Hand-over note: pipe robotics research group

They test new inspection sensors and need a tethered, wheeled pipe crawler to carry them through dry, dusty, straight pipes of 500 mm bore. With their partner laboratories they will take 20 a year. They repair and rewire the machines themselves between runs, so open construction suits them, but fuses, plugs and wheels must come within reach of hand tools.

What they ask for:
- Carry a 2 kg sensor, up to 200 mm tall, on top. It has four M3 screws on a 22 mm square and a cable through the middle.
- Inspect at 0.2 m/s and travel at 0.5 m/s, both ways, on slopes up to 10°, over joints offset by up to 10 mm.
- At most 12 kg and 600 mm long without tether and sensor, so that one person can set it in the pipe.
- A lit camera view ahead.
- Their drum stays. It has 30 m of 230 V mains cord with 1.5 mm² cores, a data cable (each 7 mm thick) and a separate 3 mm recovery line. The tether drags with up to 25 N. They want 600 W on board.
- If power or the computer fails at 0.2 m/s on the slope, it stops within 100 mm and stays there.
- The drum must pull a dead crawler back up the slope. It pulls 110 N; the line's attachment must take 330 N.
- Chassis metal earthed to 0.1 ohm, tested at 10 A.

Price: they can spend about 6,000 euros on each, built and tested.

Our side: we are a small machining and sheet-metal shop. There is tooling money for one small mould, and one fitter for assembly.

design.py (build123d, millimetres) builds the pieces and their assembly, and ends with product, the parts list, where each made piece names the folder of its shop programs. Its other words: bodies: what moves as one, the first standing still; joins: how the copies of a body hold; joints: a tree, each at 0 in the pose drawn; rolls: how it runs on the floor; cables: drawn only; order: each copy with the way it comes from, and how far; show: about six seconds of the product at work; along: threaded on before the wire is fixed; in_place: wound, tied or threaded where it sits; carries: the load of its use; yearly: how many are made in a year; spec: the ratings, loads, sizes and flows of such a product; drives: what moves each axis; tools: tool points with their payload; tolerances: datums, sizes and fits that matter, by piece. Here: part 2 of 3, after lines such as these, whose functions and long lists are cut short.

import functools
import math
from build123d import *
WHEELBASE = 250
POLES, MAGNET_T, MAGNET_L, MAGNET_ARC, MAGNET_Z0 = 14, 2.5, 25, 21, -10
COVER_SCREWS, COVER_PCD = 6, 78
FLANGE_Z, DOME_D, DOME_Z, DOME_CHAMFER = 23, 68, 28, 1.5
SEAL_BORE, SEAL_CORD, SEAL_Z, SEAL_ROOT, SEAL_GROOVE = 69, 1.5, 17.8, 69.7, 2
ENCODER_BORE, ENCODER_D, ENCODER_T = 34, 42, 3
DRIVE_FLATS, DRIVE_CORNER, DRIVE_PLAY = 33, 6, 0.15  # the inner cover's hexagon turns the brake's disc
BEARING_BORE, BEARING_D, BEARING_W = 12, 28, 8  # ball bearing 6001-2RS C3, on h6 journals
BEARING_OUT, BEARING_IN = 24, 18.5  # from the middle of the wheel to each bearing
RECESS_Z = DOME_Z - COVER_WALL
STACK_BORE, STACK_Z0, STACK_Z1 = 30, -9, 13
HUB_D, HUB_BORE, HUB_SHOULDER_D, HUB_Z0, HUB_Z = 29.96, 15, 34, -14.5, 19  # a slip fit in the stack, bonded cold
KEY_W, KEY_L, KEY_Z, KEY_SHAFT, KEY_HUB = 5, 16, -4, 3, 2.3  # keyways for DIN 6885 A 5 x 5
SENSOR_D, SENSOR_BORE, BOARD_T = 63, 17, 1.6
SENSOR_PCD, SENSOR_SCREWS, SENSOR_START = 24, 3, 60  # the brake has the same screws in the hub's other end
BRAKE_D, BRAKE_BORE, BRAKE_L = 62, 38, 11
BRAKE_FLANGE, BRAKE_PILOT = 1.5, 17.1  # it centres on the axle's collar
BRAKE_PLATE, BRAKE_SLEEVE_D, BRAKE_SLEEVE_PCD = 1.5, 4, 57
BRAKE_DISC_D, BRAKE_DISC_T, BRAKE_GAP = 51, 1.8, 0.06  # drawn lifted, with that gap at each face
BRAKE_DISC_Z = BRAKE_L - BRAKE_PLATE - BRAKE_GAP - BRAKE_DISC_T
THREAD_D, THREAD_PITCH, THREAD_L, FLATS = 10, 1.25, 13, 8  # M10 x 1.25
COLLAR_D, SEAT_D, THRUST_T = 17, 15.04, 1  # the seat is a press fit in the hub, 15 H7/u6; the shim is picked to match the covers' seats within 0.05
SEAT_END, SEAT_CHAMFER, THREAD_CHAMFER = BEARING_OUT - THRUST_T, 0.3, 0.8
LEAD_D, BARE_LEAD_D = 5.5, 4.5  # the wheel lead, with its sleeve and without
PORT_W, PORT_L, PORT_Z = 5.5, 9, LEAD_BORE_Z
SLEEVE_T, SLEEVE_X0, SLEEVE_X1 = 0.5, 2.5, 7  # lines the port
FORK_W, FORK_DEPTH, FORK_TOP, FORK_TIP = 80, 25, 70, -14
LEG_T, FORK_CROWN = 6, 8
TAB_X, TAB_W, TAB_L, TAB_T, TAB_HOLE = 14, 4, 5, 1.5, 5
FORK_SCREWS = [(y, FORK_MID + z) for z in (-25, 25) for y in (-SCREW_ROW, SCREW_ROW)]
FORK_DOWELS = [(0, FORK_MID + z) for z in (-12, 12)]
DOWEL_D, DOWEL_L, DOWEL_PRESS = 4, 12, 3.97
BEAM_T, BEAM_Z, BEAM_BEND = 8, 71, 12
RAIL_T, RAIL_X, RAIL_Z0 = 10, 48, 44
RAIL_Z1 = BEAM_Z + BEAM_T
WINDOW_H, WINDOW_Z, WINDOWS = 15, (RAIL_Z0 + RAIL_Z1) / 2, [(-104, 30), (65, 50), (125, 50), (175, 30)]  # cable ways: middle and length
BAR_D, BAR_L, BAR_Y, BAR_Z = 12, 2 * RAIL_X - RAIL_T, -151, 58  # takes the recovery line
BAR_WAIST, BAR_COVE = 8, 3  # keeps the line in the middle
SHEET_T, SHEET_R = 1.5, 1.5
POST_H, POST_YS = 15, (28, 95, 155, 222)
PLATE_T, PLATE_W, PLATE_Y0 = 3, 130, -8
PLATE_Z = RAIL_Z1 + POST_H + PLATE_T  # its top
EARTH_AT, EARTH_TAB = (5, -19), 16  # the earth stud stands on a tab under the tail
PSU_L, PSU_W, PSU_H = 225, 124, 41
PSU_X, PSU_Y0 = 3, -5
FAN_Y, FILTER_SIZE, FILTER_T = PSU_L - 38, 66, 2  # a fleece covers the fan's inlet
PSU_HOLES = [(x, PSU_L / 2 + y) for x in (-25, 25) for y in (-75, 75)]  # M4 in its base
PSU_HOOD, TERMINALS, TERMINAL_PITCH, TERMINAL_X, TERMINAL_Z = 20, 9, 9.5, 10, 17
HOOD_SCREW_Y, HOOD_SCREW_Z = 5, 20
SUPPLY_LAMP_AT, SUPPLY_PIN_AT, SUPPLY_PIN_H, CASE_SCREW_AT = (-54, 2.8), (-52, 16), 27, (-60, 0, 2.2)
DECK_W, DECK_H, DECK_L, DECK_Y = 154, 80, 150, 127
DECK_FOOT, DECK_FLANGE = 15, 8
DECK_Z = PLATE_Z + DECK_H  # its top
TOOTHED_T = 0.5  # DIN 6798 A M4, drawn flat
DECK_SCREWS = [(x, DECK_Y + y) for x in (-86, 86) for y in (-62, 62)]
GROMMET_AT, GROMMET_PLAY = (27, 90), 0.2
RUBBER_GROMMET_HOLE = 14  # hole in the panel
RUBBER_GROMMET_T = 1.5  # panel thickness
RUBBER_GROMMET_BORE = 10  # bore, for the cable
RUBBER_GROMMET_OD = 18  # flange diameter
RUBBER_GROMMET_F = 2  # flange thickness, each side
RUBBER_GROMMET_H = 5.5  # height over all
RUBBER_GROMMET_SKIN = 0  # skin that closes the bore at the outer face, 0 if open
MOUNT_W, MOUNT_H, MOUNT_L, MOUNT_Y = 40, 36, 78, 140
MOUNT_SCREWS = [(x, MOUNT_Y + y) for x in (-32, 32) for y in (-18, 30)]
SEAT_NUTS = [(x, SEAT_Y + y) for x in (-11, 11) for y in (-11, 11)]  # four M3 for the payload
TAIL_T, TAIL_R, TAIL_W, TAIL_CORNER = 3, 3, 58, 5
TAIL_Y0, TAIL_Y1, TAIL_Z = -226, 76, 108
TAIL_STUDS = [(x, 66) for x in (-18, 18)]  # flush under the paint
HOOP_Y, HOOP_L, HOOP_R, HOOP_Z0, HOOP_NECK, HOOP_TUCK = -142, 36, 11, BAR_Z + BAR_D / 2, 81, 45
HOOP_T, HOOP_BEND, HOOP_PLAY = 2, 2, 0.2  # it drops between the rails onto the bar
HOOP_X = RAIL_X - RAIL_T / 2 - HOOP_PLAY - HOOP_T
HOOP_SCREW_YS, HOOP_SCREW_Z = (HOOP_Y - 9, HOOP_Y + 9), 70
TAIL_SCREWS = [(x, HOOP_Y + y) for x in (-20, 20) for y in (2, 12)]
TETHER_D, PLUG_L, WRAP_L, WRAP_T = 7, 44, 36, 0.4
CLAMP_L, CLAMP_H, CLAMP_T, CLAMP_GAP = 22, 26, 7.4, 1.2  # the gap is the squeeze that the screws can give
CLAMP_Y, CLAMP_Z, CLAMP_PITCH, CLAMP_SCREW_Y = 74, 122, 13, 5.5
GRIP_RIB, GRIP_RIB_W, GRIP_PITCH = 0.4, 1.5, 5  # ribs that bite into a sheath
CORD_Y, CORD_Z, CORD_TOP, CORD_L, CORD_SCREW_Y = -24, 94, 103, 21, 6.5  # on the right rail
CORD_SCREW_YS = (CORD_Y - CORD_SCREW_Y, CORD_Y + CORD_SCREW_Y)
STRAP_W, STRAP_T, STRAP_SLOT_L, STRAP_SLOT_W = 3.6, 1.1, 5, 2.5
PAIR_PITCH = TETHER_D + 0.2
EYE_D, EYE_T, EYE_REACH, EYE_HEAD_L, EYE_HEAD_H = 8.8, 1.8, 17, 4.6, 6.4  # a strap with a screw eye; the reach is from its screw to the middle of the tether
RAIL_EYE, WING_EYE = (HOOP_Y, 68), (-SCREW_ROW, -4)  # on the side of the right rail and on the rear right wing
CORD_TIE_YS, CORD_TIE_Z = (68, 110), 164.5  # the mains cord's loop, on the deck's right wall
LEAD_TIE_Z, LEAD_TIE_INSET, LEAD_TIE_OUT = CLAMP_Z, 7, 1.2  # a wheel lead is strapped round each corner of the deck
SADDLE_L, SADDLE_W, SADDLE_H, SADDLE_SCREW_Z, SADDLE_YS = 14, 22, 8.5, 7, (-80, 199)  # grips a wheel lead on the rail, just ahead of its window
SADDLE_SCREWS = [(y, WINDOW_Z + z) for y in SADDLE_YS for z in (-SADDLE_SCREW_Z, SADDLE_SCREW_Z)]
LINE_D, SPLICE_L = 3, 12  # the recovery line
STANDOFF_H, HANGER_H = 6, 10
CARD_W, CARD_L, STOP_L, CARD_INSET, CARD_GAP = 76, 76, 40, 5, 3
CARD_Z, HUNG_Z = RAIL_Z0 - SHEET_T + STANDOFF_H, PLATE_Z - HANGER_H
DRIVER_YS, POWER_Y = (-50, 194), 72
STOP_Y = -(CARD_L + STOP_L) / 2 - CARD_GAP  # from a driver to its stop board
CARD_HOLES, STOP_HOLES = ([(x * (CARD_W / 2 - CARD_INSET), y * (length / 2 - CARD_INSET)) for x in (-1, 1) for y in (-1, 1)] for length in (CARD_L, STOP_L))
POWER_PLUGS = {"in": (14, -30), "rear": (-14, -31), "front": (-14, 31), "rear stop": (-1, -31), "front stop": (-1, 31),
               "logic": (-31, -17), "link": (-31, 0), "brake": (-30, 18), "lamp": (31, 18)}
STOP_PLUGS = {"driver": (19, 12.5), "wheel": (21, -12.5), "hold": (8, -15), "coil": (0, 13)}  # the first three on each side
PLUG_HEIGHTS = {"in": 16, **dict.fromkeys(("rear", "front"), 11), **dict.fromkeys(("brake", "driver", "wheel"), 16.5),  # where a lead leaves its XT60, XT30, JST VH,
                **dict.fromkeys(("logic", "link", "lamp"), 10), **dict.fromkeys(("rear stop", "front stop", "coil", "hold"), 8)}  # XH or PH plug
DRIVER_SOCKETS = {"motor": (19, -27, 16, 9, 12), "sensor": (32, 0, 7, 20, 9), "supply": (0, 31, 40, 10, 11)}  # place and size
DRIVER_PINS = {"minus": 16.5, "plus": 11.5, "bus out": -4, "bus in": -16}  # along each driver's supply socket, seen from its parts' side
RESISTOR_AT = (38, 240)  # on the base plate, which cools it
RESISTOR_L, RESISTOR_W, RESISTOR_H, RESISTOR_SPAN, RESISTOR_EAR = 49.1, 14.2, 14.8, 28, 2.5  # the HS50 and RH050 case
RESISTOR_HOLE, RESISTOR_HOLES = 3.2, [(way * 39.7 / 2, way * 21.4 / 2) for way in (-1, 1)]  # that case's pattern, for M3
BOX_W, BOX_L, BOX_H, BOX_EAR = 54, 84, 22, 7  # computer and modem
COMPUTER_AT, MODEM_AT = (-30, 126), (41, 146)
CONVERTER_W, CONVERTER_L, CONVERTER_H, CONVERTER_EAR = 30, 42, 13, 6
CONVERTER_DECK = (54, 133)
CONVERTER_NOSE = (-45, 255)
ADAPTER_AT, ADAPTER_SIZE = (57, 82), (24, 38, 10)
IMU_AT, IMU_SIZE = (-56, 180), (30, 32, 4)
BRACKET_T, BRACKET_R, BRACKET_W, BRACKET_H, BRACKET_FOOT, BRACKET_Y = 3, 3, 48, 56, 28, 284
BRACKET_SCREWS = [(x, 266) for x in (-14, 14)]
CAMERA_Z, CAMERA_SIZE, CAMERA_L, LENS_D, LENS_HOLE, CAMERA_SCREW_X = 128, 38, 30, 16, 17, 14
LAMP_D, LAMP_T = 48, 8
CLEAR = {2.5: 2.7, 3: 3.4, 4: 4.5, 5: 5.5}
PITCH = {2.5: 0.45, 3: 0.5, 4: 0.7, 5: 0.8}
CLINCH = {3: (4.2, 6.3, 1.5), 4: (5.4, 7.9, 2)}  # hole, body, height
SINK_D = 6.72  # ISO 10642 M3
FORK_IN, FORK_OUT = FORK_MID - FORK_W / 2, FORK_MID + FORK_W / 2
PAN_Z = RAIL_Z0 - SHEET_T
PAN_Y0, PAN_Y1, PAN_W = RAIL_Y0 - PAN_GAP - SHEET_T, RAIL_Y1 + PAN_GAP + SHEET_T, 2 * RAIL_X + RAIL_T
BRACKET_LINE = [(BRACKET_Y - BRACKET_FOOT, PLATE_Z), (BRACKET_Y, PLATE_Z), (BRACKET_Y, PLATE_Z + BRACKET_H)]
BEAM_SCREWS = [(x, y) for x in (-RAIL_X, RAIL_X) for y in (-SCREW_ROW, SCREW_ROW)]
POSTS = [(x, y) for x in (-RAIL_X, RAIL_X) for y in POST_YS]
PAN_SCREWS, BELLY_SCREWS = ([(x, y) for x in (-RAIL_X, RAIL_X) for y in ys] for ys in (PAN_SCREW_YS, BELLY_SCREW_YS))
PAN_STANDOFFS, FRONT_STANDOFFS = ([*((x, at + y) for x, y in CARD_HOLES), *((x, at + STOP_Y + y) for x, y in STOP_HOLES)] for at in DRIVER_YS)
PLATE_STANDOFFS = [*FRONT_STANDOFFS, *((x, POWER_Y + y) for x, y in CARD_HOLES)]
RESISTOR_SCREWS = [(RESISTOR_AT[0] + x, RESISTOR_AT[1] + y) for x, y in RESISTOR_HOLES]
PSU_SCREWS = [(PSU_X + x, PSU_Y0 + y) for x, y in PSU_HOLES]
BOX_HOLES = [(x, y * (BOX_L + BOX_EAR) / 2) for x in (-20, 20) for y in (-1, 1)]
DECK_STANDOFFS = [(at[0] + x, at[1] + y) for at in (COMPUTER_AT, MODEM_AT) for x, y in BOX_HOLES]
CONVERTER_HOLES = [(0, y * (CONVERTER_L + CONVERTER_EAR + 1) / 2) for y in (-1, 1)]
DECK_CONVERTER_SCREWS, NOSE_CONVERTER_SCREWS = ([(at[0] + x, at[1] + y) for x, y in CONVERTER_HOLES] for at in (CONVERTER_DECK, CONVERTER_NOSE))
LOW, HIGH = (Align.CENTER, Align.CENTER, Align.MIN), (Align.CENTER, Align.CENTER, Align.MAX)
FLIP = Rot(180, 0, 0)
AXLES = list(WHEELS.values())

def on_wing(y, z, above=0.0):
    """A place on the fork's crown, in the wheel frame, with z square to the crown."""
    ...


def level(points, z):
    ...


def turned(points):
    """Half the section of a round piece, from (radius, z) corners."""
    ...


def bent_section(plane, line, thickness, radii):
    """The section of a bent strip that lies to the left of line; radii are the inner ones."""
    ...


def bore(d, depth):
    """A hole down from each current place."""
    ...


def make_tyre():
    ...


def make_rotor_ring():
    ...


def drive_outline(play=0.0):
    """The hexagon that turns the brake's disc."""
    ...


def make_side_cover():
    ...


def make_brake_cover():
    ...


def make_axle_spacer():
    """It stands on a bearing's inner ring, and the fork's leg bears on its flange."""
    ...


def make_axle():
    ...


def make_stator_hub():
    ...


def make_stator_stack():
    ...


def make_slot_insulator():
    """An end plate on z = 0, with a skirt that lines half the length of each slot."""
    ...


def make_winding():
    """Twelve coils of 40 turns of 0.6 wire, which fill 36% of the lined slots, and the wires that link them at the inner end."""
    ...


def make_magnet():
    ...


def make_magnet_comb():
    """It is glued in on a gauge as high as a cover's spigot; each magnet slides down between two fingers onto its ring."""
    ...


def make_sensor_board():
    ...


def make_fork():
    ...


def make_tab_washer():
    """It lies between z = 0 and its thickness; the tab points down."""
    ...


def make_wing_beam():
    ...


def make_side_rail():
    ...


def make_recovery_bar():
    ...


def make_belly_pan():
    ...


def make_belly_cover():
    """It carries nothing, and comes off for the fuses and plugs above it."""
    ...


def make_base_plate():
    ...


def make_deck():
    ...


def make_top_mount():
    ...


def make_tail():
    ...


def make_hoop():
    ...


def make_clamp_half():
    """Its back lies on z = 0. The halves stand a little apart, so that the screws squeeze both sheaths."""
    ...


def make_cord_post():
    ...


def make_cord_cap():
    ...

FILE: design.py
def make_lead_saddle():
    """Its feet seat on the rail at z = 0, and the lead runs along y. Three ribs squeeze the sleeve by a seventh."""
    with BuildPart() as saddle:
        with BuildSketch():
            RectangleRounded(SADDLE_W, SADDLE_L, 2)
            with Locations((-SADDLE_SCREW_Z, 0), (SADDLE_SCREW_Z, 0)):
                Circle(CLEAR[3] / 2, mode=Mode.SUBTRACT)
        extrude(amount=SADDLE_H)
        with BuildSketch(Plane.XZ):
            SlotOverall(2 * LEAD_D, LEAD_D, rotation=90)
        extrude(amount=SADDLE_L / 2, both=True, mode=Mode.SUBTRACT)
        with BuildSketch(*[Plane.XZ.offset(k * GRIP_PITCH) for k in (-1, 0, 1)]):
            Rectangle(LEAD_D + 2, LEAD_D + 1, align=(Align.CENTER, Align.MIN))
            SlotOverall(2 * (LEAD_D - 2 * GRIP_RIB), LEAD_D - 2 * GRIP_RIB, rotation=90, mode=Mode.SUBTRACT)
        extrude(amount=GRIP_RIB_W / 2, both=True)
    return saddle.part


def make_camera_bracket():
    with BuildPart() as bracket:
        extrude(bent_section(Plane.YZ, BRACKET_LINE, BRACKET_T, BRACKET_R), amount=BRACKET_W / 2, both=True)
        fillet(bracket.edges().filter_by(Axis.Y).group_by(Axis.Z)[-1], TAIL_CORNER)
        with Locations(*level(BRACKET_SCREWS, PLATE_Z + BRACKET_T)):
            bore(CLEAR[4], BRACKET_T)
        with Locations(Pos(0, BRACKET_Y, CAMERA_Z) * Rot(-90, 0, 0)):
            bore(LENS_HOLE, BRACKET_T)
            with Locations((-CAMERA_SCREW_X, 0), (CAMERA_SCREW_X, 0)):
                bore(CLEAR[3], BRACKET_T)
    return bracket.part


def card_outline(length, holes):
    with BuildSketch() as outline:
        RectangleRounded(CARD_W, length, 3)
        with Locations(*holes):
            Circle(1.6, mode=Mode.SUBTRACT)
    return outline.sketch


def make_power_board():
    with BuildPart() as board:
        extrude(card_outline(CARD_L, CARD_HOLES), amount=BOARD_T)
    return board.part


def make_stop_board():
    with BuildPart() as board:
        extrude(card_outline(STOP_L, STOP_HOLES), amount=BOARD_T)
    return board.part


# ---------------------------------------------------------------- bought units

def make_brake_body():
    """Coil body, springs and armature as one, with the end plate on three sleeves. Its flange lies on z = 0"""
    armature, plate = BRAKE_DISC_Z - BRAKE_GAP, BRAKE_L - BRAKE_PLATE
    with BuildPart() as brake:
        revolve(turned([(BRAKE_PILOT / 2, 0), (BRAKE_D / 2, 0), (BRAKE_D / 2, armature), (BRAKE_BORE / 2, armature), (BRAKE_BORE / 2, BRAKE_FLANGE), (BRAKE_PILOT / 2, BRAKE_FLANGE)]), Axis.Z)
        with PolarLocations(BRAKE_SLEEVE_PCD / 2, 3):
            Cylinder(BRAKE_SLEEVE_D / 2, plate, align=LOW)
        revolve(turned([(BRAKE_BORE / 2, plate), (BRAKE_D / 2, plate), (BRAKE_D / 2, BRAKE_L), (BRAKE_BORE / 2, BRAKE_L)]), Axis.Z)
        with Locations((0, 0, BRAKE_FLANGE)), PolarLocations(SENSOR_PCD / 2, SENSOR_SCREWS, SENSOR_START):
            bore(CLEAR[2.5], BRAKE_FLANGE)
    return brake.part


def make_brake_disc():
    hexagon = drive_outline(DRIVE_PLAY)
    with BuildPart() as disc:
        with BuildSketch(Plane.XY.offset(BRAKE_DISC_Z)):
            Circle(BRAKE_DISC_D / 2)
            add(hexagon, mode=Mode.SUBTRACT)
        extrude(amount=BRAKE_DISC_T)
    return disc.part


def make_supply_case():
    """Its terminal end lies on y = 0."""
    along = (Align.CENTER, Align.MIN, Align.MIN)
    with BuildPart() as case:
        Box(PSU_W, PSU_L, PSU_H, align=along)
        with Locations((0, 0, 1.5)):
            Box(PSU_W, PSU_HOOD, PSU_H, align=along, mode=Mode.SUBTRACT)
        with BuildSketch(Plane.XY.offset(PSU_H)):
            with Locations((0, FAN_Y)):  # fan grille
                for r in (30, 23, 16):
                    Circle(r)
                    Circle(r - 4, mode=Mode.SUBTRACT)
                Rectangle(60, 3, mode=Mode.SUBTRACT)
                Rectangle(3, 60, mode=Mode.SUBTRACT)
            with Locations((0, 105)), GridLocations(9, 36, 11, 2):  # vents
                SlotOverall(30, 3, rotation=90)
        extrude(amount=-1.5, mode=Mode.SUBTRACT)
        with Locations(*[Pos(x, y, 0) * FLIP for x, y in PSU_HOLES]):
            bore(4, 4)
    return case.part


def make_supply_hood():
    """It comes off for a screwdriver to reach the terminals."""
    along = (Align.CENTER, Align.MIN, Align.MIN)
    with BuildPart() as hood:
        with Locations((0, 0, 1.5)):
            Box(PSU_W, PSU_HOOD, PSU_H - 1.5, align=along)
            Box(PSU_W - 5, PSU_HOOD, PSU_H - 3, align=along, mode=Mode.SUBTRACT)
    return hood.part


def make_hood_screw(head):
    with BuildPart() as screw:
        Cylinder(head / 2, 0.4 * head, align=LOW)
        fillet(screw.edges().sort_by(Axis.Z)[-1], 0.2 * head)
        with Locations((0, 0, 0.4 * head)), PolarLocations(0, 2, angular_range=180):
            Box(head / 2, 0.8, 0.2 * head, align=HIGH, mode=Mode.SUBTRACT)
    return screw.part


def make_supply_board():
    with BuildPart() as board:
        with Locations((0, 1, 4)):
            Box(PSU_W - 5, PSU_HOOD - 3, BOARD_T, align=(Align.CENTER, Align.MIN, Align.MIN))
    return board.part


def terminal_x(k):
    """Terminals 0 to 2 are plus, 3 to 5 minus, then earth, live and neutral."""
    return TERMINAL_X + (k - (TERMINALS - 1) / 2) * TERMINAL_PITCH


def make_supply_terminals():
    along, floor = (Align.CENTER, Align.MIN, Align.MIN), 4 + BOARD_T
    with BuildPart() as block:
        with Locations((0, PSU_HOOD - 2, 1.5)):  # the parts behind the terminals
            Box(PSU_W - 5, 2, PSU_H - 3, align=along)
        with Locations((TERMINAL_X, 3, floor)):
            Box(TERMINALS * TERMINAL_PITCH + 1.5, PSU_HOOD - 5, TERMINAL_Z - floor, align=along)
        with Locations(*[(terminal_x(k - 0.5), 3, TERMINAL_Z) for k in range(TERMINALS + 1)]):
            Box(1.5, PSU_HOOD - 5, 8, align=along)
    return block.part


def make_supply_screw():
    with BuildPart() as screw:
        Box(7, 7, 1, align=LOW)
        Cylinder(3, 3.5, align=LOW)
        with Locations((0, 0, 3.5)):
            Box(6, 1, 1, align=HIGH, mode=Mode.SUBTRACT)
    return screw.part


def make_supply_guard():
    with BuildPart() as guard:
        with Locations((TERMINAL_X, 2, TERMINAL_Z + 8)):
            Box(TERMINALS * TERMINAL_PITCH + 4, PSU_HOOD - 4, 2, align=(Align.CENTER, Align.MIN, Align.MIN))
    return guard.part


def make_supply_varistor():
    with BuildPart() as varistor:
        with Locations((0, 0, 10)):
            Cylinder(7, 4, rotation=(90, 0, 0))
        fillet(varistor.edges().filter_by(GeomType.CIRCLE), 1.5)
        with Locations((-3, 0), (3, 0)):
            Cylinder(0.6, 5, align=LOW)
    return varistor.part


def make_driver_board():
    with BuildPart() as driver:
        extrude(card_outline(CARD_L, CARD_HOLES), amount=BOARD_T)
        with Locations((0, 0, BOARD_T)):  # heat sink and capacitors
            Box(30, 40, 4, align=LOW)
            with GridLocations(5.6, 0, 6, 1):
                Box(2, 40, 13, align=LOW)
            with GridLocations(42, 26, 2, 2):
                Cylinder(5, 13, align=LOW)
    return driver.part


def make_socket(width, depth, height):
    """A keyed socket with its plug in it; the lead leaves toward +z."""
    with BuildPart() as socket:
        Box(width, depth, height, align=LOW)
        with Locations((0, 0, height)):
            Box(width / 3, depth / 2, 1.2, align=LOW)
    return socket.part


def make_brake_resistor():
    with BuildPart() as resistor:
        with BuildSketch():
            for x, y in RESISTOR_HOLES:
                with Locations((x, math.copysign(RESISTOR_SPAN / 4, y))):
                    RectangleRounded(RESISTOR_L - 2 * abs(x), RESISTOR_SPAN / 2, 1)
            with Locations(*RESISTOR_HOLES):
                Circle(RESISTOR_HOLE / 2, mode=Mode.SUBTRACT)
        extrude(amount=RESISTOR_EAR)
        Box(RESISTOR_L, RESISTOR_W, RESISTOR_H, align=LOW)
        with Locations((0, 0, RESISTOR_H)), GridLocations(0, 4, 1, 3):
            Box(RESISTOR_L, 1.6, 2, align=HIGH, mode=Mode.SUBTRACT)
    return resistor.part


def make_eared_box(width, length, height, ear, holes):
    """A case that seats on z = 0 with a fixing flange at each end."""
    with BuildPart() as case:
        with BuildSketch():
            RectangleRounded(width, length, 2)
        extrude(amount=height)
        fillet(case.edges().group_by(Axis.Z)[-1], 1)
        with BuildSketch():
            RectangleRounded(width, length + 2 * ear + 2, 3)
            with Locations(*holes):
                Circle(CLEAR[3] / 2, mode=Mode.SUBTRACT)
        extrude(amount=2)
    return case.part


def make_small_case(width, length, height):
    with BuildPart() as case:
        with BuildSketch():
            RectangleRounded(width, length, 2)
        extrude(amount=height)
        fillet(case.edges().group_by(Axis.Z)[-1], 0.8)
    return case.part


def make_camera():
    """It looks along +z; its front face is on z = 0."""
    with BuildPart() as camera:
        with BuildSketch():
            RectangleRounded(CAMERA_SIZE, CAMERA_SIZE, 5)
        extrude(amount=-CAMERA_L)
        Cylinder(LENS_D / 2, 13, align=LOW)
        with Locations((0, 0, 13)):
            bore(LENS_D - 4, 2)
        with Locations((-CAMERA_SCREW_X, 0), (CAMERA_SCREW_X, 0)):
            bore(3, 6)
    return camera.part


def make_lamp():
    with BuildPart() as lamp:
        Cylinder(LAMP_D / 2, LAMP_T, align=LOW)
        with Locations((0, 0, LAMP_T)):
            with PolarLocations(LAMP_D / 2 - 4, 12, 15):
                Cylinder(2.5, 1.5, align=LOW)
            bore(LENS_HOLE, LAMP_T)
            with Locations((-CAMERA_SCREW_X, 0), (CAMERA_SCREW_X, 0)):
                bore(CLEAR[3], LAMP_T)
    return lamp.part


def make_inline_plug():
    end = PLUG_L / 2
    with BuildPart() as plug:
        revolve(turned([(0, -end), (3.5, -end), (5, -15), (5.5, -15), (5.5, -0.5), (5, -0.5), (5, 0.5), (6, 0.5), (6, 15), (5, 15), (3.5, end), (0, end)]), Axis.Z)
        with Locations((7, 0, 6)):  # latch
            Box(4, 6, 14)
        for z, r in ((16.5, 5.3), (19, 4.8)):  # ribs of the boot
            with Locations((0, 0, z)):
                Cylinder(r, 1.2)
    return plug.part


def make_lead_marker():
    """The data cable runs along z, and snaps in from -x."""
    with BuildPart() as marker:
        with Locations((2.5, 0)):
            Box(12, 10, 14)
        fillet(marker.edges().filter_by(Axis.Z), 2)
        Cylinder(TETHER_D / 2, 14, mode=Mode.SUBTRACT)
        Box(12, TETHER_D - 1.5, 14, align=(Align.MAX, Align.CENTER, Align.CENTER), mode=Mode.SUBTRACT)
    return marker.part


def make_tie(outline, head, tail=0):
    """A nylon strap drawn round a convex outline, with its head at (x, y) and its tail cut to length."""
    with BuildPart() as tie:
        with BuildSketch():
            add(outline)
            offset(amount=STRAP_T)
            with Locations(head):
                Rectangle(4.5, 4)
                if tail:
                    Rectangle(STRAP_T, tail, align=(Align.CENTER, Align.MIN))
            add(outline, mode=Mode.SUBTRACT)
        extrude(amount=STRAP_W / 2, both=True)
    return tie.part


def make_fork_tie():
    with BuildSketch() as bundle:
        with BuildLine():
            Polyline((-2, LEAD_D + 1), (-FORK_DEPTH / 2, 0), (-FORK_DEPTH / 2, -LEG_T), (FORK_DEPTH / 2, -LEG_T), (FORK_DEPTH / 2, 0), (2, LEAD_D + 1), close=True)
        make_face()
    return make_tie(bundle.sketch, (0, LEAD_D + 3), 8)


def pair_outline(more=0.0):
    """Round both cables of the tether."""
    with BuildSketch() as bundle:
        SlotOverall(PAIR_PITCH + TETHER_D + 2 * more, TETHER_D + 2 * more)
    return bundle.sketch


def make_tether_tie():
    return make_tie(pair_outline(), (0, TETHER_D / 2 + 2))


def make_eye_tie():
    """Its eye seats on z = 0 round the origin; the tether runs along y, beside it at +x."""
    loop = pair_outline(STRAP_T) - pair_outline()
    with BuildPart() as tie:
        with BuildSketch():
            Circle(EYE_D / 2)
            Rectangle(EYE_REACH - PAIR_PITCH - 1, 6, align=(Align.MIN, Align.CENTER))
            Circle(EYE_D / 4, mode=Mode.SUBTRACT)
        extrude(amount=EYE_T)
        with Locations((EYE_REACH - PAIR_PITCH - STRAP_T / 2, 0, 0)):
            Box(EYE_HEAD_L, EYE_D, EYE_HEAD_H, align=(Align.MAX, Align.CENTER, Align.MIN))
        with BuildSketch(Plane.XZ):
            with Locations((EYE_REACH, STRAP_T + TETHER_D / 2)):
                add(loop)
        extrude(amount=STRAP_W / 2, both=True)
    return tie.part


def make_loop_tie():
    """Round the mains cord and the strip of wall between two slots."""
    with BuildSketch() as bundle:
        Circle(TETHER_D / 2)
        Rectangle(TETHER_D / 2 + SHEET_T, TETHER_D, align=(Align.MAX, Align.CENTER))
    return make_tie(bundle.sketch, (0, TETHER_D / 2 + 2), 16)


def make_corner_tie():
    """Round a wheel lead and a corner of the deck, whose wall runs toward +y and whose flange toward -x."""
    lead, r = Vector(LEAD_TIE_OUT, -LEAD_TIE_OUT), LEAD_D / 2
    start, end = (lead + Vector(r, 0).rotate(Axis.Z, angle) for angle in (-115, 28))
    with BuildSketch() as bundle:
        with BuildLine():
            Polyline(end, (0, LEAD_TIE_INSET), (-SHEET_T, LEAD_TIE_INSET), (-DECK_FLANGE, SHEET_T), (-DECK_FLANGE, 0), start)
            RadiusArc(start, end, -r)
        make_face()
    return make_tie(bundle.sketch, (-DECK_FLANGE / 2, -4))


def make_recovery_line():
    """The eye lies in the bar's waist, about z; the splice leaves it toward -y."""
    r = (BAR_WAIST + LINE_D) / 2
    with BuildPart() as line:
        Torus(r, LINE_D / 2)
        with Locations(Pos(0, -r, 0) * Rot(90, 0, 0)):
            Cone(LINE_D / 2 - 0.2, LINE_D / 2, SPLICE_L, align=LOW)
    return line.part


def make_tether_wrap():
    with BuildPart() as wrap:
        extrude(pair_outline(WRAP_T) - pair_outline(), amount=WRAP_L / 2, both=True)
    return wrap.part


def make_rubber_grommet_grommet():
    with BuildPart() as grommet:
        with Locations((0, 0, RUBBER_GROMMET_F / 2), (0, 0, -RUBBER_GROMMET_T - RUBBER_GROMMET_F / 2)):
            Cylinder(RUBBER_GROMMET_OD / 2, RUBBER_GROMMET_F)
        fillet(grommet.edges(), 0.4 * RUBBER_GROMMET_F)
        with Locations((0, 0, -RUBBER_GROMMET_T / 2)):
            Cylinder(RUBBER_GROMMET_HOLE / 2, RUBBER_GROMMET_T)  # the groove that the panel sits in
        with Locations((0, 0, RUBBER_GROMMET_F - RUBBER_GROMMET_SKIN)):
            Cylinder(RUBBER_GROMMET_BORE / 2, RUBBER_GROMMET_H - RUBBER_GROMMET_SKIN, align=(Align.CENTER, Align.CENTER, Align.MAX), mode=Mode.SUBTRACT)
        rims = grommet.edges().filter_by(GeomType.CIRCLE).filter_by(lambda e: abs(e.radius - RUBBER_GROMMET_BORE / 2) < 0.01).sort_by(Axis.Z)
        fillet(rims[:1] if RUBBER_GROMMET_SKIN else rims, 0.2 * RUBBER_GROMMET_F)
    return grommet.part


def make_port_sleeve():
    """A short sleeve, pressed oval in the axle's port."""
    with BuildPart() as sleeve:
        with BuildSketch(Plane.YZ.offset(SLEEVE_X0)):
            with Locations((0, PORT_Z)):
                SlotOverall(PORT_L, PORT_W, rotation=90)
                SlotOverall(PORT_L - 2 * SLEEVE_T, PORT_W - 2 * SLEEVE_T, rotation=90, mode=Mode.SUBTRACT)
        extrude(amount=SLEEVE_X1 - SLEEVE_X0)
    return sleeve.part


def make_ring_terminal():
    with BuildPart() as terminal:
        with BuildSketch():
            Circle(4)
            Rectangle(8, 2.8, align=(Align.MIN, Align.CENTER))
            Circle(2.15, mode=Mode.SUBTRACT)
        extrude(amount=0.75)
        with Locations((12, 0, 2.15)):
            Cylinder(2.15, 10, rotation=(0, 90, 0))
    return terminal.part


# ---------------------------------------------------------------- standard parts

HEADS = {"cap": {3: (5.5, 3, 2.5), 5: (8.5, 5, 4)}, "button": {2.5: (4.7, 1.4, 1.5), 3: (5.7, 1.65, 2), 4: (7.6, 2.2, 2.5), 5: (9.5, 2.75, 3)}, "sunk": {3: (SINK_D, 0, 2)}}


@functools.cache
def make_screw(kind, d, length):
    head, height, key = HEADS[kind][d]
    r, tip = head / 2, [(d / 2, 0.12 * d - length), (0.38 * d, -length), (0, -length)]
    with BuildPart() as screw:
        with BuildSketch(Plane.XZ):
            with BuildLine():
                if kind == "button":
                    Polyline((r, 0.15 * height), (r, 0), (d / 2, 0), *tip, (0, height), (0.45 * r, height))
                    RadiusArc((0.45 * r, height), (r, 0.15 * height), r)
                elif kind == "cap":
                    Polyline((r - 0.3, height), (r, height - 0.3), (r, 0), (d / 2, 0), *tip, (0, height), close=True)
                else:
                    Polyline((r, 0), (d / 2, d / 2 - r), *tip, (0, 0), close=True)
            make_face()
        revolve(axis=Axis.Z)
        with BuildSketch(Plane.XY.offset(height)):
            RegularPolygon(key / 2, 6, major_radius=False)
        extrude(amount=-0.55 * (height or d), mode=Mode.SUBTRACT)
    return screw.part


@functools.cache
def make_nut(d, flats, height, collar=0.0):
    corner = flats / math.sqrt(3)
    with BuildPart() as nut:
        with BuildSketch():
            RegularPolygon(corner, 6)
        extrude(amount=height)
        revolve(turned([(d / 2, 0), (0.48 * flats, 0), (corner + 0.1, 0.07 * flats), (corner + 0.1, height - 0.07 * flats), (0.48 * flats, height), (d / 2, height)]), Axis.Z, mode=Mode.INTERSECT)
        if collar:
            revolve(turned([(d / 2, height), (0.47 * flats, height), (0.4 * flats, height + collar), (d / 2, height + collar)]), Axis.Z)
    return nut.part


@functools.cache
def make_flange_nut():
    """M4; the teeth under its flange are left off"""
    with BuildPart() as nut:
        add(make_nut(4, 7, 4.6))
        revolve(turned([(2, 0), (5, 0), (5, 0.8), (3.4, 1.5), (2, 1.5)]), Axis.Z)
    return nut.part


@functools.cache
def make_ring(inner, outer, height):
    with BuildPart() as ring:
        Cylinder(outer / 2, height, align=LOW)
        Cylinder(inner / 2, height, align=LOW, mode=Mode.SUBTRACT)
    return ring.part


@functools.cache
def make_clinch_nut(d):
    shank, body, height = CLINCH[d]
    with BuildPart() as nut:
        revolve(turned([(d / 2, -0.9), (shank / 2, -0.9), (shank / 2, 0), (body / 2, 0), (body / 2, height), (d / 2, height)]), Axis.Z)
    return nut.part


@functools.cache
def make_pin(d, length, both=True):
    with BuildPart() as pin:
        Cylinder(d / 2, length, align=LOW)
        chamfer(pin.edges().filter_by(GeomType.CIRCLE).sort_by(Axis.Z)[0 if both else 1:], 0.1 * d)
    return pin.part


def make_key():
    with BuildPart() as key:
        with BuildSketch():
            SlotOverall(KEY_L, KEY_W)
        extrude(amount=KEY_W)
    return key.part


def make_o_ring():
    with BuildPart() as ring:
        Torus((SEAL_BORE + SEAL_CORD) / 2, SEAL_CORD / 2)
    return ring.part


# ---------------------------------------------------------------- places of wired things

SIDES = [Rot(0, 0, 0), FLIP]  # a wheel's outer side, then its inner one
PSU = Pos(PSU_X, PSU_Y0, PLATE_Z)
HUNG = Pos(0, 0, HUNG_Z) * Rot(0, 180, 0)  # parts and plugs face down
DRIVERS = [Pos(0, DRIVER_YS[0], CARD_Z), Pos(0, DRIVER_YS[1], 0) * HUNG]
STOPS = [at * Pos(0, STOP_Y, 0) for at in DRIVERS]
POWER = Pos(0, POWER_Y, 0) * HUNG
EARTH_TAGS = [Pos(*EARTH_AT, PLATE_Z + z) * Rot(0, 0, turn) for z, turn in ((0, -90), (5.35, 0))]  # the cord's earth core, under a nut of its own; the link to the supply
BOX_Z = DECK_Z - STANDOFF_H - BOX_H / 2 - 2
DATA_SOCKET = Pos(MODEM_AT[0] + 9, MODEM_AT[1] + BOX_L / 2, BOX_Z) * Rot(-90, 0, 0)  # it faces the deck's open front
NOSE = Pos(0, BRACKET_Y, CAMERA_Z) * Rot(-90, 0, 0)
PLUG_AT, PLUG_WAY = Vector(59, -48, 102), Vector(22, 30, 23).normalized()
MARKER = (Vector(82, -86, 91), Vector(4, 9, 3).normalized())
WRAP = (Vector(34, -222, 82), Vector(24, 36, 3).normalized())
TETHER_TIE = (WRAP[0] - WRAP[1] * (WRAP_L / 2 + 4), WRAP[1])
EYES = [Plane((PAN_W / 2, *RAIL_EYE), (0, 0, 1), (1, 0, 0)).location, AXLES[1] * on_wing(*WING_EYE, BEAM_T) * Rot(0, 0, 180)]
CORD_TIES = [(DECK_W / 2 + TETHER_D / 2, y, CORD_TIE_Z) for y in CORD_TIE_YS]
CORNERS = [Pos(x * DECK_W / 2, DECK_Y + y * DECK_L / 2, LEAD_TIE_Z) * Rot(90 + 90 * y, 90 - 90 * x, 0) for y in (-1, 1) for x in (-1, 1)]
BRAKE = Pos(0, 0, HUB_Z0) * FLIP
BEARINGS = [side * Pos(0, 0, z) for side, z in zip(SIDES, (BEARING_OUT, BEARING_IN))]
TIE_X = 55  # where the lead is tied to the fork's outer leg


def across(at, way):
    """A place with z along way and x level."""
    return Plane(at, way.cross(Vector(0, 0, 1)), way).location


def on_driver(name, side=1):
    x, y = DRIVER_SOCKETS[name][:2]
    return Pos(side * x, y, BOARD_T)


if __name__ == "__main__":
    tyre, rotor_ring, side_cover, axle, hub = make_tyre(), make_rotor_ring(), make_side_cover(), make_axle(), make_stator_hub()
    stack, insulator, winding, magnet, sensor_board = make_stator_stack(), make_slot_insulator(), make_winding(), make_magnet(), make_sensor_board()
    fork, tab_washer, beam, rail, clamp_half = make_fork(), make_tab_washer(), make_wing_beam(), make_side_rail(), make_clamp_half()
    key, o_ring, driver, saddle = make_key(), make_o_ring(), make_driver_board(), make_lead_saddle()
    fork_tie, eye_tie, loop_tie, corner_tie = make_fork_tie(), make_eye_tie(), make_loop_tie(), make_corner_tie()
    brake_cover, brake_body, brake_disc, spacer = make_brake_cover(), make_brake_body(), make_brake_disc(), make_axle_spacer()
    terminal_screw, varistor, sleeve, comb = make_supply_screw(), make_supply_varistor(), make_port_sleeve(), make_magnet_comb()
    stop_board, earth_tag = make_stop_board(), make_ring_terminal()
    sockets = {name: make_socket(*size) for name, (x, y, *size) in DRIVER_SOCKETS.items()}
    box = make_eared_box(BOX_W, BOX_L, BOX_H, BOX_EAR, BOX_HOLES)
    converter = make_eared_box(CONVERTER_W, CONVERTER_L, CONVERTER_H, CONVERTER_EAR, CONVERTER_HOLES)
    legs = [Pos(0, 0, FORK_OUT), Pos(0, 0, FORK_IN) * FLIP]
    under_deck, clamp = DECK_Z - SHEET_T, Pos(DECK_W / 2, CLAMP_Y, CLAMP_Z) * Rot(0, 90, 0)
    clamp_ys, clamp_top = (-CLAMP_SCREW_Y, CLAMP_SCREW_Y), 2 * CLAMP_T + CLAMP_GAP
    assembly = Compound(children=[
        *[Pos(x, 0, 0) * rail for x in (-RAIL_X, RAIL_X)],  # Side rail
        *[Pos(0, y, 0) * beam for y in (0, WHEELBASE)],  # Wing beam

        *[Pos(x, at + y, RAIL_Z1) * make_screw("button", 5, 16) for at in (0, WHEELBASE) for x, y in BEAM_SCREWS],  # Beam screw
        Pos(0, BAR_Y, BAR_Z) * Rot(0, 90, 0) * make_recovery_bar(),  # Recovery bar-1
        *[Pos(s * PAN_W / 2, BAR_Y, BAR_Z) * Rot(0, 90 * s, 0) * make_screw("button", 5, 20) for s in (-1, 1)],  # Bar screw
        *[at * fork for at in AXLES],  # Fork
        *[at * on_wing(y, z, -DOWEL_L / 2) * make_pin(DOWEL_D, DOWEL_L) for at in AXLES for y, z in FORK_DOWELS],  # Fork dowel
        *[at * on_wing(y, z, BEAM_T) * make_screw("button", 5, 16) for at in AXLES for y, z in FORK_SCREWS],  # Fork screw
        *[at * Pos(TIE_X, 0, FORK_OUT) * Rot(90, 90, 0) * fork_tie for at in AXLES],  # Fork tie
        *[at * axle for at in AXLES],  # Axle
        *[at * place * Pos(0, 0, BEARING_W) * spacer for at in AXLES for place in BEARINGS],  # Axle spacer
        *[at * leg * tab_washer for at in AXLES for leg in legs],  # Tab washer
        *[at * leg * Pos(0, 0, TAB_T) * make_nut(THREAD_D, 16, 8.4) for at in AXLES for leg in legs],  # Axle nut
        *[at * Pos(HUB_BORE / 2 - KEY_SHAFT, 0, KEY_Z) * Rot(0, 90, 0) * key for at in AXLES],  # Hub key
        *[at * sleeve for at in AXLES],  # Port sleeve
        *[at * hub for at in AXLES],  # Stator hub
        *[at * stack for at in AXLES],  # Stator stack
        *[at * place * insulator for at in AXLES for place in (Pos(0, 0, STACK_Z1), Pos(0, 0, STACK_Z0) * FLIP)],  # Slot insulator
        *[at * winding for at in AXLES],  # Winding
        *[at * Pos(0, 0, HUB_Z) * sensor_board for at in AXLES],  # Sensor board
        *[at * Pos(0, 0, HUB_Z + BOARD_T) * place * make_screw("button", 2.5, 6) for at in AXLES for place in PolarLocations(SENSOR_PCD / 2, SENSOR_SCREWS, SENSOR_START)],  # Sensor screw
        *[at * BRAKE * brake_body for at in AXLES],  # Brake body
        *[at * BRAKE * brake_disc for at in AXLES],  # Brake disc
        *[at * BRAKE * Pos(0, 0, BRAKE_FLANGE) * place * make_screw("button", 2.5, 6) for at in AXLES for place in PolarLocations(SENSOR_PCD / 2, SENSOR_SCREWS, SENSOR_START)],  # Brake screw
        *[at * Pos(0, 0, SEAT_END) * make_ring(BEARING_BORE + 0.1, COLLAR_D, THRUST_T) for at in AXLES],  # Thrust washer
        *[at * place * make_ring(BEARING_BORE, 17.1, BEARING_W) for at in AXLES for place in BEARINGS],  # Bearing inner ring
        *[at * place * make_ring(17.7, BEARING_D, BEARING_W) for at in AXLES for place in BEARINGS],  # Bearing outer ring
        *[at * tyre for at in AXLES],  # Tyre
        *[at * rotor_ring for at in AXLES],  # Rotor ring
        *[at * place * magnet for at in AXLES for place in PolarLocations(0, POLES)],  # Magnet
        *[at * comb for at in AXLES],  # Magnet comb
        *[at * side_cover for at in AXLES],  # Side cover
        *[at * FLIP * brake_cover for at in AXLES],  # Brake cover
        *[at * side * Pos(0, 0, SEAL_Z) * o_ring for at in AXLES for side in SIDES],  # Cover O-ring
        *[at * side * Pos(0, 0, FLANGE_Z) * place * make_screw("button", 3, 8) for at in AXLES for side in SIDES for place in PolarLocations(COVER_PCD / 2, COVER_SCREWS)],  # Cover screw
        *[at * Pos(0, 0, RECESS_Z - ENCODER_T) * make_ring(ENCODER_BORE, ENCODER_D, ENCODER_T) for at in AXLES],  # Encoder ring
        *[Pos(x, y, RAIL_Z1) * make_ring(3.2, 6, POST_H) for x, y in POSTS],  # Plate spacer
        Pos(0, 0, PLATE_Z - PLATE_T) * make_base_plate(),  # Base plate-1
        *[Pos(x, y, PLATE_Z) * make_screw("sunk", 3, 25) for x, y in POSTS],  # Plate screw
        *[Pos(x, y, PLATE_Z - PLATE_T) * FLIP * make_clinch_nut(4) for x, y in DECK_SCREWS + BRACKET_SCREWS],  # Plate nut M4
        *[Pos(x, y, PLATE_Z - PLATE_T) * FLIP * make_clinch_nut(3) for x, y in NOSE_CONVERTER_SCREWS + RESISTOR_SCREWS],  # Plate nut M3
        *[Pos(x, y, PLATE_Z) * FLIP * make_ring(3, CLINCH[3][0], HANGER_H) for x, y in PLATE_STANDOFFS],  # Plate standoff
        Pos(*EARTH_AT, PLATE_Z - PLATE_T) * make_pin(4, 16, False),  # Earth stud-1
        *[at * earth_tag for at in EARTH_TAGS],  # Earth tag
        EARTH_TAGS[0] * Pos(0, 0, 0.75) * make_flange_nut(),  # Bond nut-1
        EARTH_TAGS[1] * Pos(0, 0, 0.75) * Rot(0, 0, 30) * make_nut(4, 7, 3.2, 1.8),  # Earth nut-1
        PSU * make_supply_case(),  # Supply case-1
        PSU * make_supply_hood(),  # Supply hood-1
        PSU * Pos(PSU_W / 2, HOOD_SCREW_Y, HOOD_SCREW_Z) * Rot(0, 90, 0) * make_hood_screw(6),  # Supply hood screw-1
        PSU * Pos(CASE_SCREW_AT) * Rot(90, 0, 0) * make_hood_screw(4),  # Supply case screw-1
        PSU * make_supply_board(),  # Supply board-1
        PSU * make_supply_terminals(),  # Supply terminals-1
        PSU * make_supply_guard(),  # Supply guard-1
        *[PSU * Pos(terminal_x(k), 7, TERMINAL_Z) * terminal_screw for k in range(TERMINALS)],  # Supply terminal screw
        *[PSU * Pos(x, 9, 4 + BOARD_T) * Rot(0, 0, turn) * varistor for x, turn in ((-52, 40), (-43, 70))],  # Supply varistor
        PSU * Pos(*SUPPLY_LAMP_AT, 4 + BOARD_T) * make_pin(3, 5, False),  # Supply indicator-1
        PSU * Pos(*SUPPLY_PIN_AT, 4 + BOARD_T) * make_pin(1.5, SUPPLY_PIN_H, False),  # Supply pin-1
        PSU * Pos(0, FAN_Y, PSU_H) * make_small_case(FILTER_SIZE, FILTER_SIZE, FILTER_T),  # Fan filter-1
        *[Pos(x, y, PLATE_Z - PLATE_T) * FLIP * make_screw("button", 4, 6) for x, y in PSU_SCREWS],  # Supply screw
        Pos(0, DECK_Y, PLATE_Z) * make_deck(),  # Deck-1
        *[Pos(x, y, PLATE_Z + SHEET_T) * make_ring(4.3, 8, TOOTHED_T) for x, y in DECK_SCREWS],  # Deck washer
        *[Pos(x, y, PLATE_Z + SHEET_T + TOOTHED_T) * make_screw("button", 4, 8) for x, y in DECK_SCREWS],  # Deck screw
        *[Pos(x, y, under_deck) * FLIP * make_clinch_nut(3) for x, y in MOUNT_SCREWS + DECK_CONVERTER_SCREWS],  # Deck nut
        *[Pos(x, y, DECK_Z) * FLIP * make_ring(3, CLINCH[3][0], STANDOFF_H) for x, y in DECK_STANDOFFS],  # Deck standoff
        Pos(*GROMMET_AT, DECK_Z) * make_rubber_grommet_grommet(),  # Grommet-1
        Pos(0, MOUNT_Y, DECK_Z) * make_top_mount(),  # Top mount-1
        *[Pos(x, y, under_deck + MOUNT_H) * FLIP * make_clinch_nut(3) for x, y in SEAT_NUTS],  # Seat nut
        *[Pos(x, y, DECK_Z + SHEET_T) * make_screw("button", 3, 5) for x, y in MOUNT_SCREWS],  # Mount screw
        Pos(*COMPUTER_AT, DECK_Z - STANDOFF_H) * FLIP * box,  # Computer-1
        Pos(*MODEM_AT, DECK_Z - STANDOFF_H) * FLIP * box,  # Modem-1
        DATA_SOCKET * make_socket(14, 12, 25),  # Modem socket-1
        *[Pos(x, y, DECK_Z - STANDOFF_H - 2) * FLIP * make_screw("button", 3, 6) for x, y in DECK_STANDOFFS],  # Box screw
        Pos(*CONVERTER_DECK, DECK_Z) * converter,  # Logic converter-1
        Pos(*CONVERTER_NOSE, PLATE_Z) * converter,  # Lamp converter-1
        *[Pos(x, y, DECK_Z + 2) * make_screw("button", 3, 5) for x, y in DECK_CONVERTER_SCREWS],  # Logic converter screw
        *[Pos(x, y, PLATE_Z + 2) * make_screw("button", 3, 8) for x, y in NOSE_CONVERTER_SCREWS],  # Lamp converter screw
        Pos(*ADAPTER_AT, DECK_Z) * make_small_case(*ADAPTER_SIZE),  # CAN adapter-1
        Pos(*IMU_AT, DECK_Z) * make_small_case(*IMU_SIZE),  # Inertial sensor-1
        *[clamp * place * clamp_half for place in (Pos(0, 0, 0), Pos(0, 0, clamp_top) * FLIP)],  # Tether clamp half
        *[clamp * Pos(0, y, clamp_top) * make_screw("cap", 3, 20) for y in clamp_ys],  # Clamp screw
        *[clamp * Pos(0, y, -SHEET_T) * FLIP * make_clinch_nut(3) for y in clamp_ys],  # Clamp nut
        Pos(RAIL_X, CORD_Y, RAIL_Z1) * make_cord_post(),  # Cord post-1
        Pos(RAIL_X, CORD_Y, CORD_TOP) * FLIP * make_cord_cap(),  # Cord cap-1
        *[Pos(RAIL_X, y, CORD_TOP) * make_screw("cap", 3, 30) for y in CORD_SCREW_YS],  # Cord screw
        Pos(0, HOOP_Y, 0) * make_hoop(),  # Hoop-1
        *[Pos(s * PAN_W / 2, y, HOOP_SCREW_Z) * Rot(0, 90 * s, 0) * make_screw("button", 4, 16) for s in (-1, 1) for y in HOOP_SCREW_YS],  # Hoop screw
        *[Pos(s * HOOP_X, y, HOOP_SCREW_Z) * Rot(0, -90 * s, 0) * make_clinch_nut(4) for s in (-1, 1) for y in HOOP_SCREW_YS],  # Hoop leg nut
        *[Pos(x, y, TAIL_Z - HOOP_T) * FLIP * make_clinch_nut(3) for x, y in TAIL_SCREWS],  # Hoop nut
        Pos(0, 0, 0) * make_tail(),  # Tail-1
        *[Pos(x, y, TAIL_Z + TAIL_T) * make_screw("button", 3, 8) for x, y in TAIL_SCREWS],  # Tail screw
        *[Pos(x, y, DECK_Z + TAIL_T) * FLIP * make_pin(4, 12, False) for x, y in TAIL_STUDS],  # Tail stud
        *[Pos(x, y, under_deck) * FLIP * make_flange_nut() for x, y in TAIL_STUDS],  # Tail nut
        Pos(0, 0, 0) * make_camera_bracket(),  # Camera bracket-1
        *[Pos(x, y, PLATE_Z + BRACKET_T) * make_screw("button", 4, 10) for x, y in BRACKET_SCREWS],  # Bracket screw
        NOSE * Pos(0, 0, -BRACKET_T) * make_camera(),  # Camera-1
        NOSE * Pos(0, 0, 11 - BRACKET_T) * make_pin(LENS_D - 4, 1.5, False),  # Camera window-1
        NOSE * make_lamp(),  # Ring lamp-1
        *[NOSE * Pos(x, 0, LAMP_T) * make_screw("button", 3, 16) for x in (-CAMERA_SCREW_X, CAMERA_SCREW_X)],  # Camera screw
        Pos(0, 0, 0) * make_belly_pan(),  # Belly pan-1
        Pos(0, 0, 0) * make_belly_cover(),  # Belly cover-1
        *[Pos(x, y, PAN_Z) * FLIP * make_screw("button", 4, 10) for x, y in PAN_SCREWS + BELLY_SCREWS],  # Pan screw
        *[Pos(x, y, PAN_Z) * make_ring(3, CLINCH[3][0], STANDOFF_H) for x, y in PAN_STANDOFFS],  # Pan standoff
        *[at * driver for at in DRIVERS],  # Motor driver
        *[at * on_driver("motor", s) * sockets["motor"] for at in DRIVERS for s in (-1, 1)],  # Driver motor socket
        *[at * on_driver("sensor", s) * sockets["sensor"] for at in DRIVERS for s in (-1, 1)],  # Driver sensor socket
        *[at * on_driver("supply") * sockets["supply"] for at in DRIVERS],  # Driver supply socket
        *[at * stop_board for at in STOPS],  # Stop board
        POWER * make_power_board(),  # Power board-1
        *[at * Pos(x, y, BOARD_T) * make_screw("button", 3, 6) for at, holes in ((Pos(0, 0, CARD_Z), PAN_STANDOFFS), (HUNG, PLATE_STANDOFFS)) for x, y in holes],  # Board screw
        Pos(*RESISTOR_AT, PLATE_Z) * make_brake_resistor(),  # Brake resistor-1
        *[Pos(x, y, PLATE_Z + RESISTOR_EAR) * make_screw("cap", 3, 8) for x, y in RESISTOR_SCREWS],  # Resistor screw
        *[Pos(s * PAN_W / 2, y, WINDOW_Z) * Rot(0, 90 * s, 0) * saddle for s in (-1, 1) for y in SADDLE_YS],  # Lead saddle
        *[Pos(s * (PAN_W / 2 + SADDLE_H), y, z) * Rot(0, 90 * s, 0) * make_screw("button", 3, 16) for s in (-1, 1) for y, z in SADDLE_SCREWS],  # Saddle screw
        *[at * corner_tie for at in CORNERS],  # Corner tie
        Pos(0, BAR_Y, BAR_Z) * Rot(0, 90, 0) * make_recovery_line(),  # Recovery line-1
        across(PLUG_AT, PLUG_WAY) * make_inline_plug(),  # In-line plug-1
        across(*MARKER) * make_lead_marker(),  # Lead marker-1
        across(*TETHER_TIE) * make_tether_tie(),  # Tether tie-1
        *[at * eye_tie for at in EYES],  # Eye tie
        *[at * Pos(0, 0, EYE_T) * make_screw("button", 4, 8) for at in EYES],  # Eye tie screw
        across(*WRAP) * make_tether_wrap(),  # Tether wrap-1
        *[Pos(at) * Rot(90, 0, 0) * loop_tie for at in CORD_TIES],  # Loop tie
    ])


def ids(name, count, k=0):
    """The names of the k-th batch of count copies."""
    return [f"{name}-{k * count + n + 1}" for n in range(count)]


def spot(place, x=0.0, y=0.0, z=0.0):
    return [round(v, 2) for v in (place * Pos(x, y, z)).position]


def heading(place, x=0.0, y=0.0, z=0.0):
    return [round(v, 5) for v in (place * Pos(x, y, z)).position - place.position]


def made(folder, material, finish, *threads):
    return {"folder": folder, "material": material, "finish": finish, **({"threads": list(threads)} if threads else {})}


def unit(name, material, finish, grams, **more):
    return {"bought": name, "material": material, "finish": finish, "grams": grams, **more}


def thread(d, start, end, male=False, pitch=None):
    return {"male": male, "d": d, "pitch": pitch or PITCH[d], "from": list(start), "to": list(end)}


def put(copies, way=None, travel=30):
    return {"put": [copies] if isinstance(copies, str) else copies, **({"from": list(way), "travel": travel} if way else {})}


def group(name, *steps):
    return {"group": name, "steps": list(steps)}


def cable(d, finish, *points):
    """Each point is (x, y, z), or that and the way the cable runs there."""
    return {"d": d, "finish": finish, "through": [["frame", list(p[0]), list(p[1])] if len(p) == 2 else ["frame", list(p)] for p in points]}


def laid(d, finish, *corners):
    """A lead that runs straight from corner to corner, and round each at a little over three diameters."""
    corners, r = [Vector(p) for p in corners], 3.2 * d
    ways = [(b - a).normalized() for a, b in zip(corners, corners[1:])]
    points = [(corners[0], ways[0])]
    for at, u, v in zip(corners[1:], ways, ways[1:]):
        half = math.radians(u.get_angle(v) / 2)
        points += [(at - u * r * math.tan(half), u), (at + (v - u).normalized() * r * (1 / math.cos(half) - 1), (u + v).normalized()), (at + v * r * math.tan(half), v)]
    return cable(d, finish, *(([round(c, 2) for c in at], [round(c, 3) for c in way]) for at, way in [*points, (corners[-1], ways[-1])]))


UP, DOWN, LEFT, RIGHT, FORE, AFT = (0, 0, 1), (0, 0, -1), (-1, 0, 0), (1, 0, 0), (0, 1, 0), (0, -1, 0)


def wheel_steps(k):
    """One motor wheel, built up and hung in its fork."""
    n, at = k + 1, AXLES[k]
    out, inward, up, down = heading(at, z=1), heading(at, z=-1), heading(at, x=1), heading(at, x=-1)
    outer, inner = (lambda name: ids(name, 2, k)[0]), (lambda name: ids(name, 2, k)[1])
    rings = lambda side: [side("Bearing inner ring"), side("Bearing outer ring")]
    return [
        group(f"stator {n}", put(f"Stator stack-{n}"), put(f"Stator hub-{n}", out, 40), put(outer("Slot insulator"), out), put(inner("Slot insulator"), inward), {"put": [f"Winding-{n}"], "in_place": "wound"}),
        # The press bears on the hub's bare end. The brake's wires and the phases are threaded first. The sensor plug is put in on the bench, and its wires are drawn
        # out through the axle as the board goes down. The sheath slides over the cores from outside; silicone beds them in the hub's notch and seals the bore.
        group(f"inner cover {n}", put(f"Brake cover-{n}"), put(rings(inner), out), put(inner("Cover O-ring"), out)),
        group(f"outer cover {n}", put(f"Side cover-{n}"), put(rings(outer), inward), put(outer("Cover O-ring"), inward), put(f"Encoder ring-{n}", inward)),
        # The brake is lifted from a bench supply while the inner cover's hexagon enters its disc.
        group(f"axle {n}", put(f"Axle-{n}"), put([f"Hub key-{n}", f"Port sleeve-{n}"], up), put(f"@stator {n}", out, 85),
              put([f"Brake body-{n}", f"Brake disc-{n}"], inward, 45), put(ids("Brake screw", SENSOR_SCREWS, k), inward),
              put(f"Sensor board-{n}", out, 50), put(ids("Sensor screw", SENSOR_SCREWS, k), out), put(f"Thrust washer-{n}", out, 45),
              put(f"@inner cover {n}", inward, 45), put(inner("Axle spacer"), inward)),
        # The tyre is stretched on, and is cut off when worn. A 12 mm guide sleeve on the axle's thread enters the bearing before the stack meets the magnets.
        group(f"wheel {n}", put(f"Rotor ring-{n}"), put(f"Tyre-{n}", out, 50), put(f"Magnet comb-{n}", out, 45), put(ids("Magnet", POLES, k), out, 45),
              put(f"@outer cover {n}", out), put(ids("Cover screw", COVER_SCREWS, 2 * k), out), put(f"@axle {n}", inward, 90),
              put(ids("Cover screw", COVER_SCREWS, 2 * k + 1), inward), put(outer("Axle spacer"), out)),
        group(f"fork {n}", put(f"Fork-{n}"), put(ids("Fork dowel", 2, k), up), put(f"@wheel {n}", down, 80),
              put(outer("Tab washer"), out), put(inner("Tab washer"), inward), put(outer("Axle nut"), out), put(inner("Axle nut"), inward)),
        put(f"@fork {n}", down), put(ids("Fork screw", 4, k), up)]


def driver_parts(k):
    return [f"Motor driver-{k + 1}", *ids("Driver motor socket", 2, k), *ids("Driver sensor socket", 2, k), f"Driver supply socket-{k + 1}"]


def wheel_joins(k):
    n, covers = k + 1, [f"Side cover-{k + 1}", f"Brake cover-{k + 1}"]
    return [[f"Tyre-{n}", f"Rotor ring-{n}", "glue"], [f"Encoder ring-{n}", covers[0], "glue"], [f"Port sleeve-{n}", f"Axle-{n}", "glue"], [f"Magnet comb-{n}", f"Rotor ring-{n}", "glue"],
            [f"Stator stack-{n}", f"Stator hub-{n}", "glue"], [f"Stator hub-{n}", f"Axle-{n}", "press"], [f"Fork tie-{n}", f"Fork-{n}", "tie"],
            *[[spacer, f"Axle-{n}", "press"] for spacer in ids("Axle spacer", 2, k)],
            *[[magnet, f"Rotor ring-{n}", "glue"] for magnet in ids("Magnet", POLES, k)],
            *[[ring, cover, "press"] for ring, cover in zip(ids("Bearing outer ring", 2, k), covers)],
            *[[dowel, f"Fork-{n}", "press"] for dowel in ids("Fork dowel", 2, k)]]


def plug(name, dx=0.0):
    """Where a lead leaves its plug on the power board."""
    return spot(POWER, POWER_PLUGS[name][0] + dx, POWER_PLUGS[name][1], BOARD_T + PLUG_HEIGHTS[name])


def stop_plug(front, name, side=1):
    x, y = STOP_PLUGS[name]
    return spot(STOPS[front], side * (1 - 2 * front) * x, y, BOARD_T + PLUG_HEIGHTS[name])


def driver_plug(front, name, side=1, pin=None):
    flip = 1 - 2 * front
    return spot(DRIVERS[front] * on_driver(name, side * flip), DRIVER_PINS[pin] if pin else 0, 0, DRIVER_SOCKETS[name][4] + 1.2)


def over(point, z):
    return point[0], point[1], z


def bridge(start, z, end):
    """Corners from one upright plug to another, by way of the height z."""
    return start, over(start, z), over(end, z), end


def hurdle(start, z, end, lane=None):
    """Corners from a place aft of the rear beam, over it and down to the height z, to a plug that faces down. It crosses in line with that plug, or at x = lane."""
    x, y, top = end[0] if lane is None else lane, FORK_DEPTH / 2 + 8.5, RAIL_Z1 + 6
    return start, (x, start[1], top), (x, y, top), (x, y, z), over(end, z), end
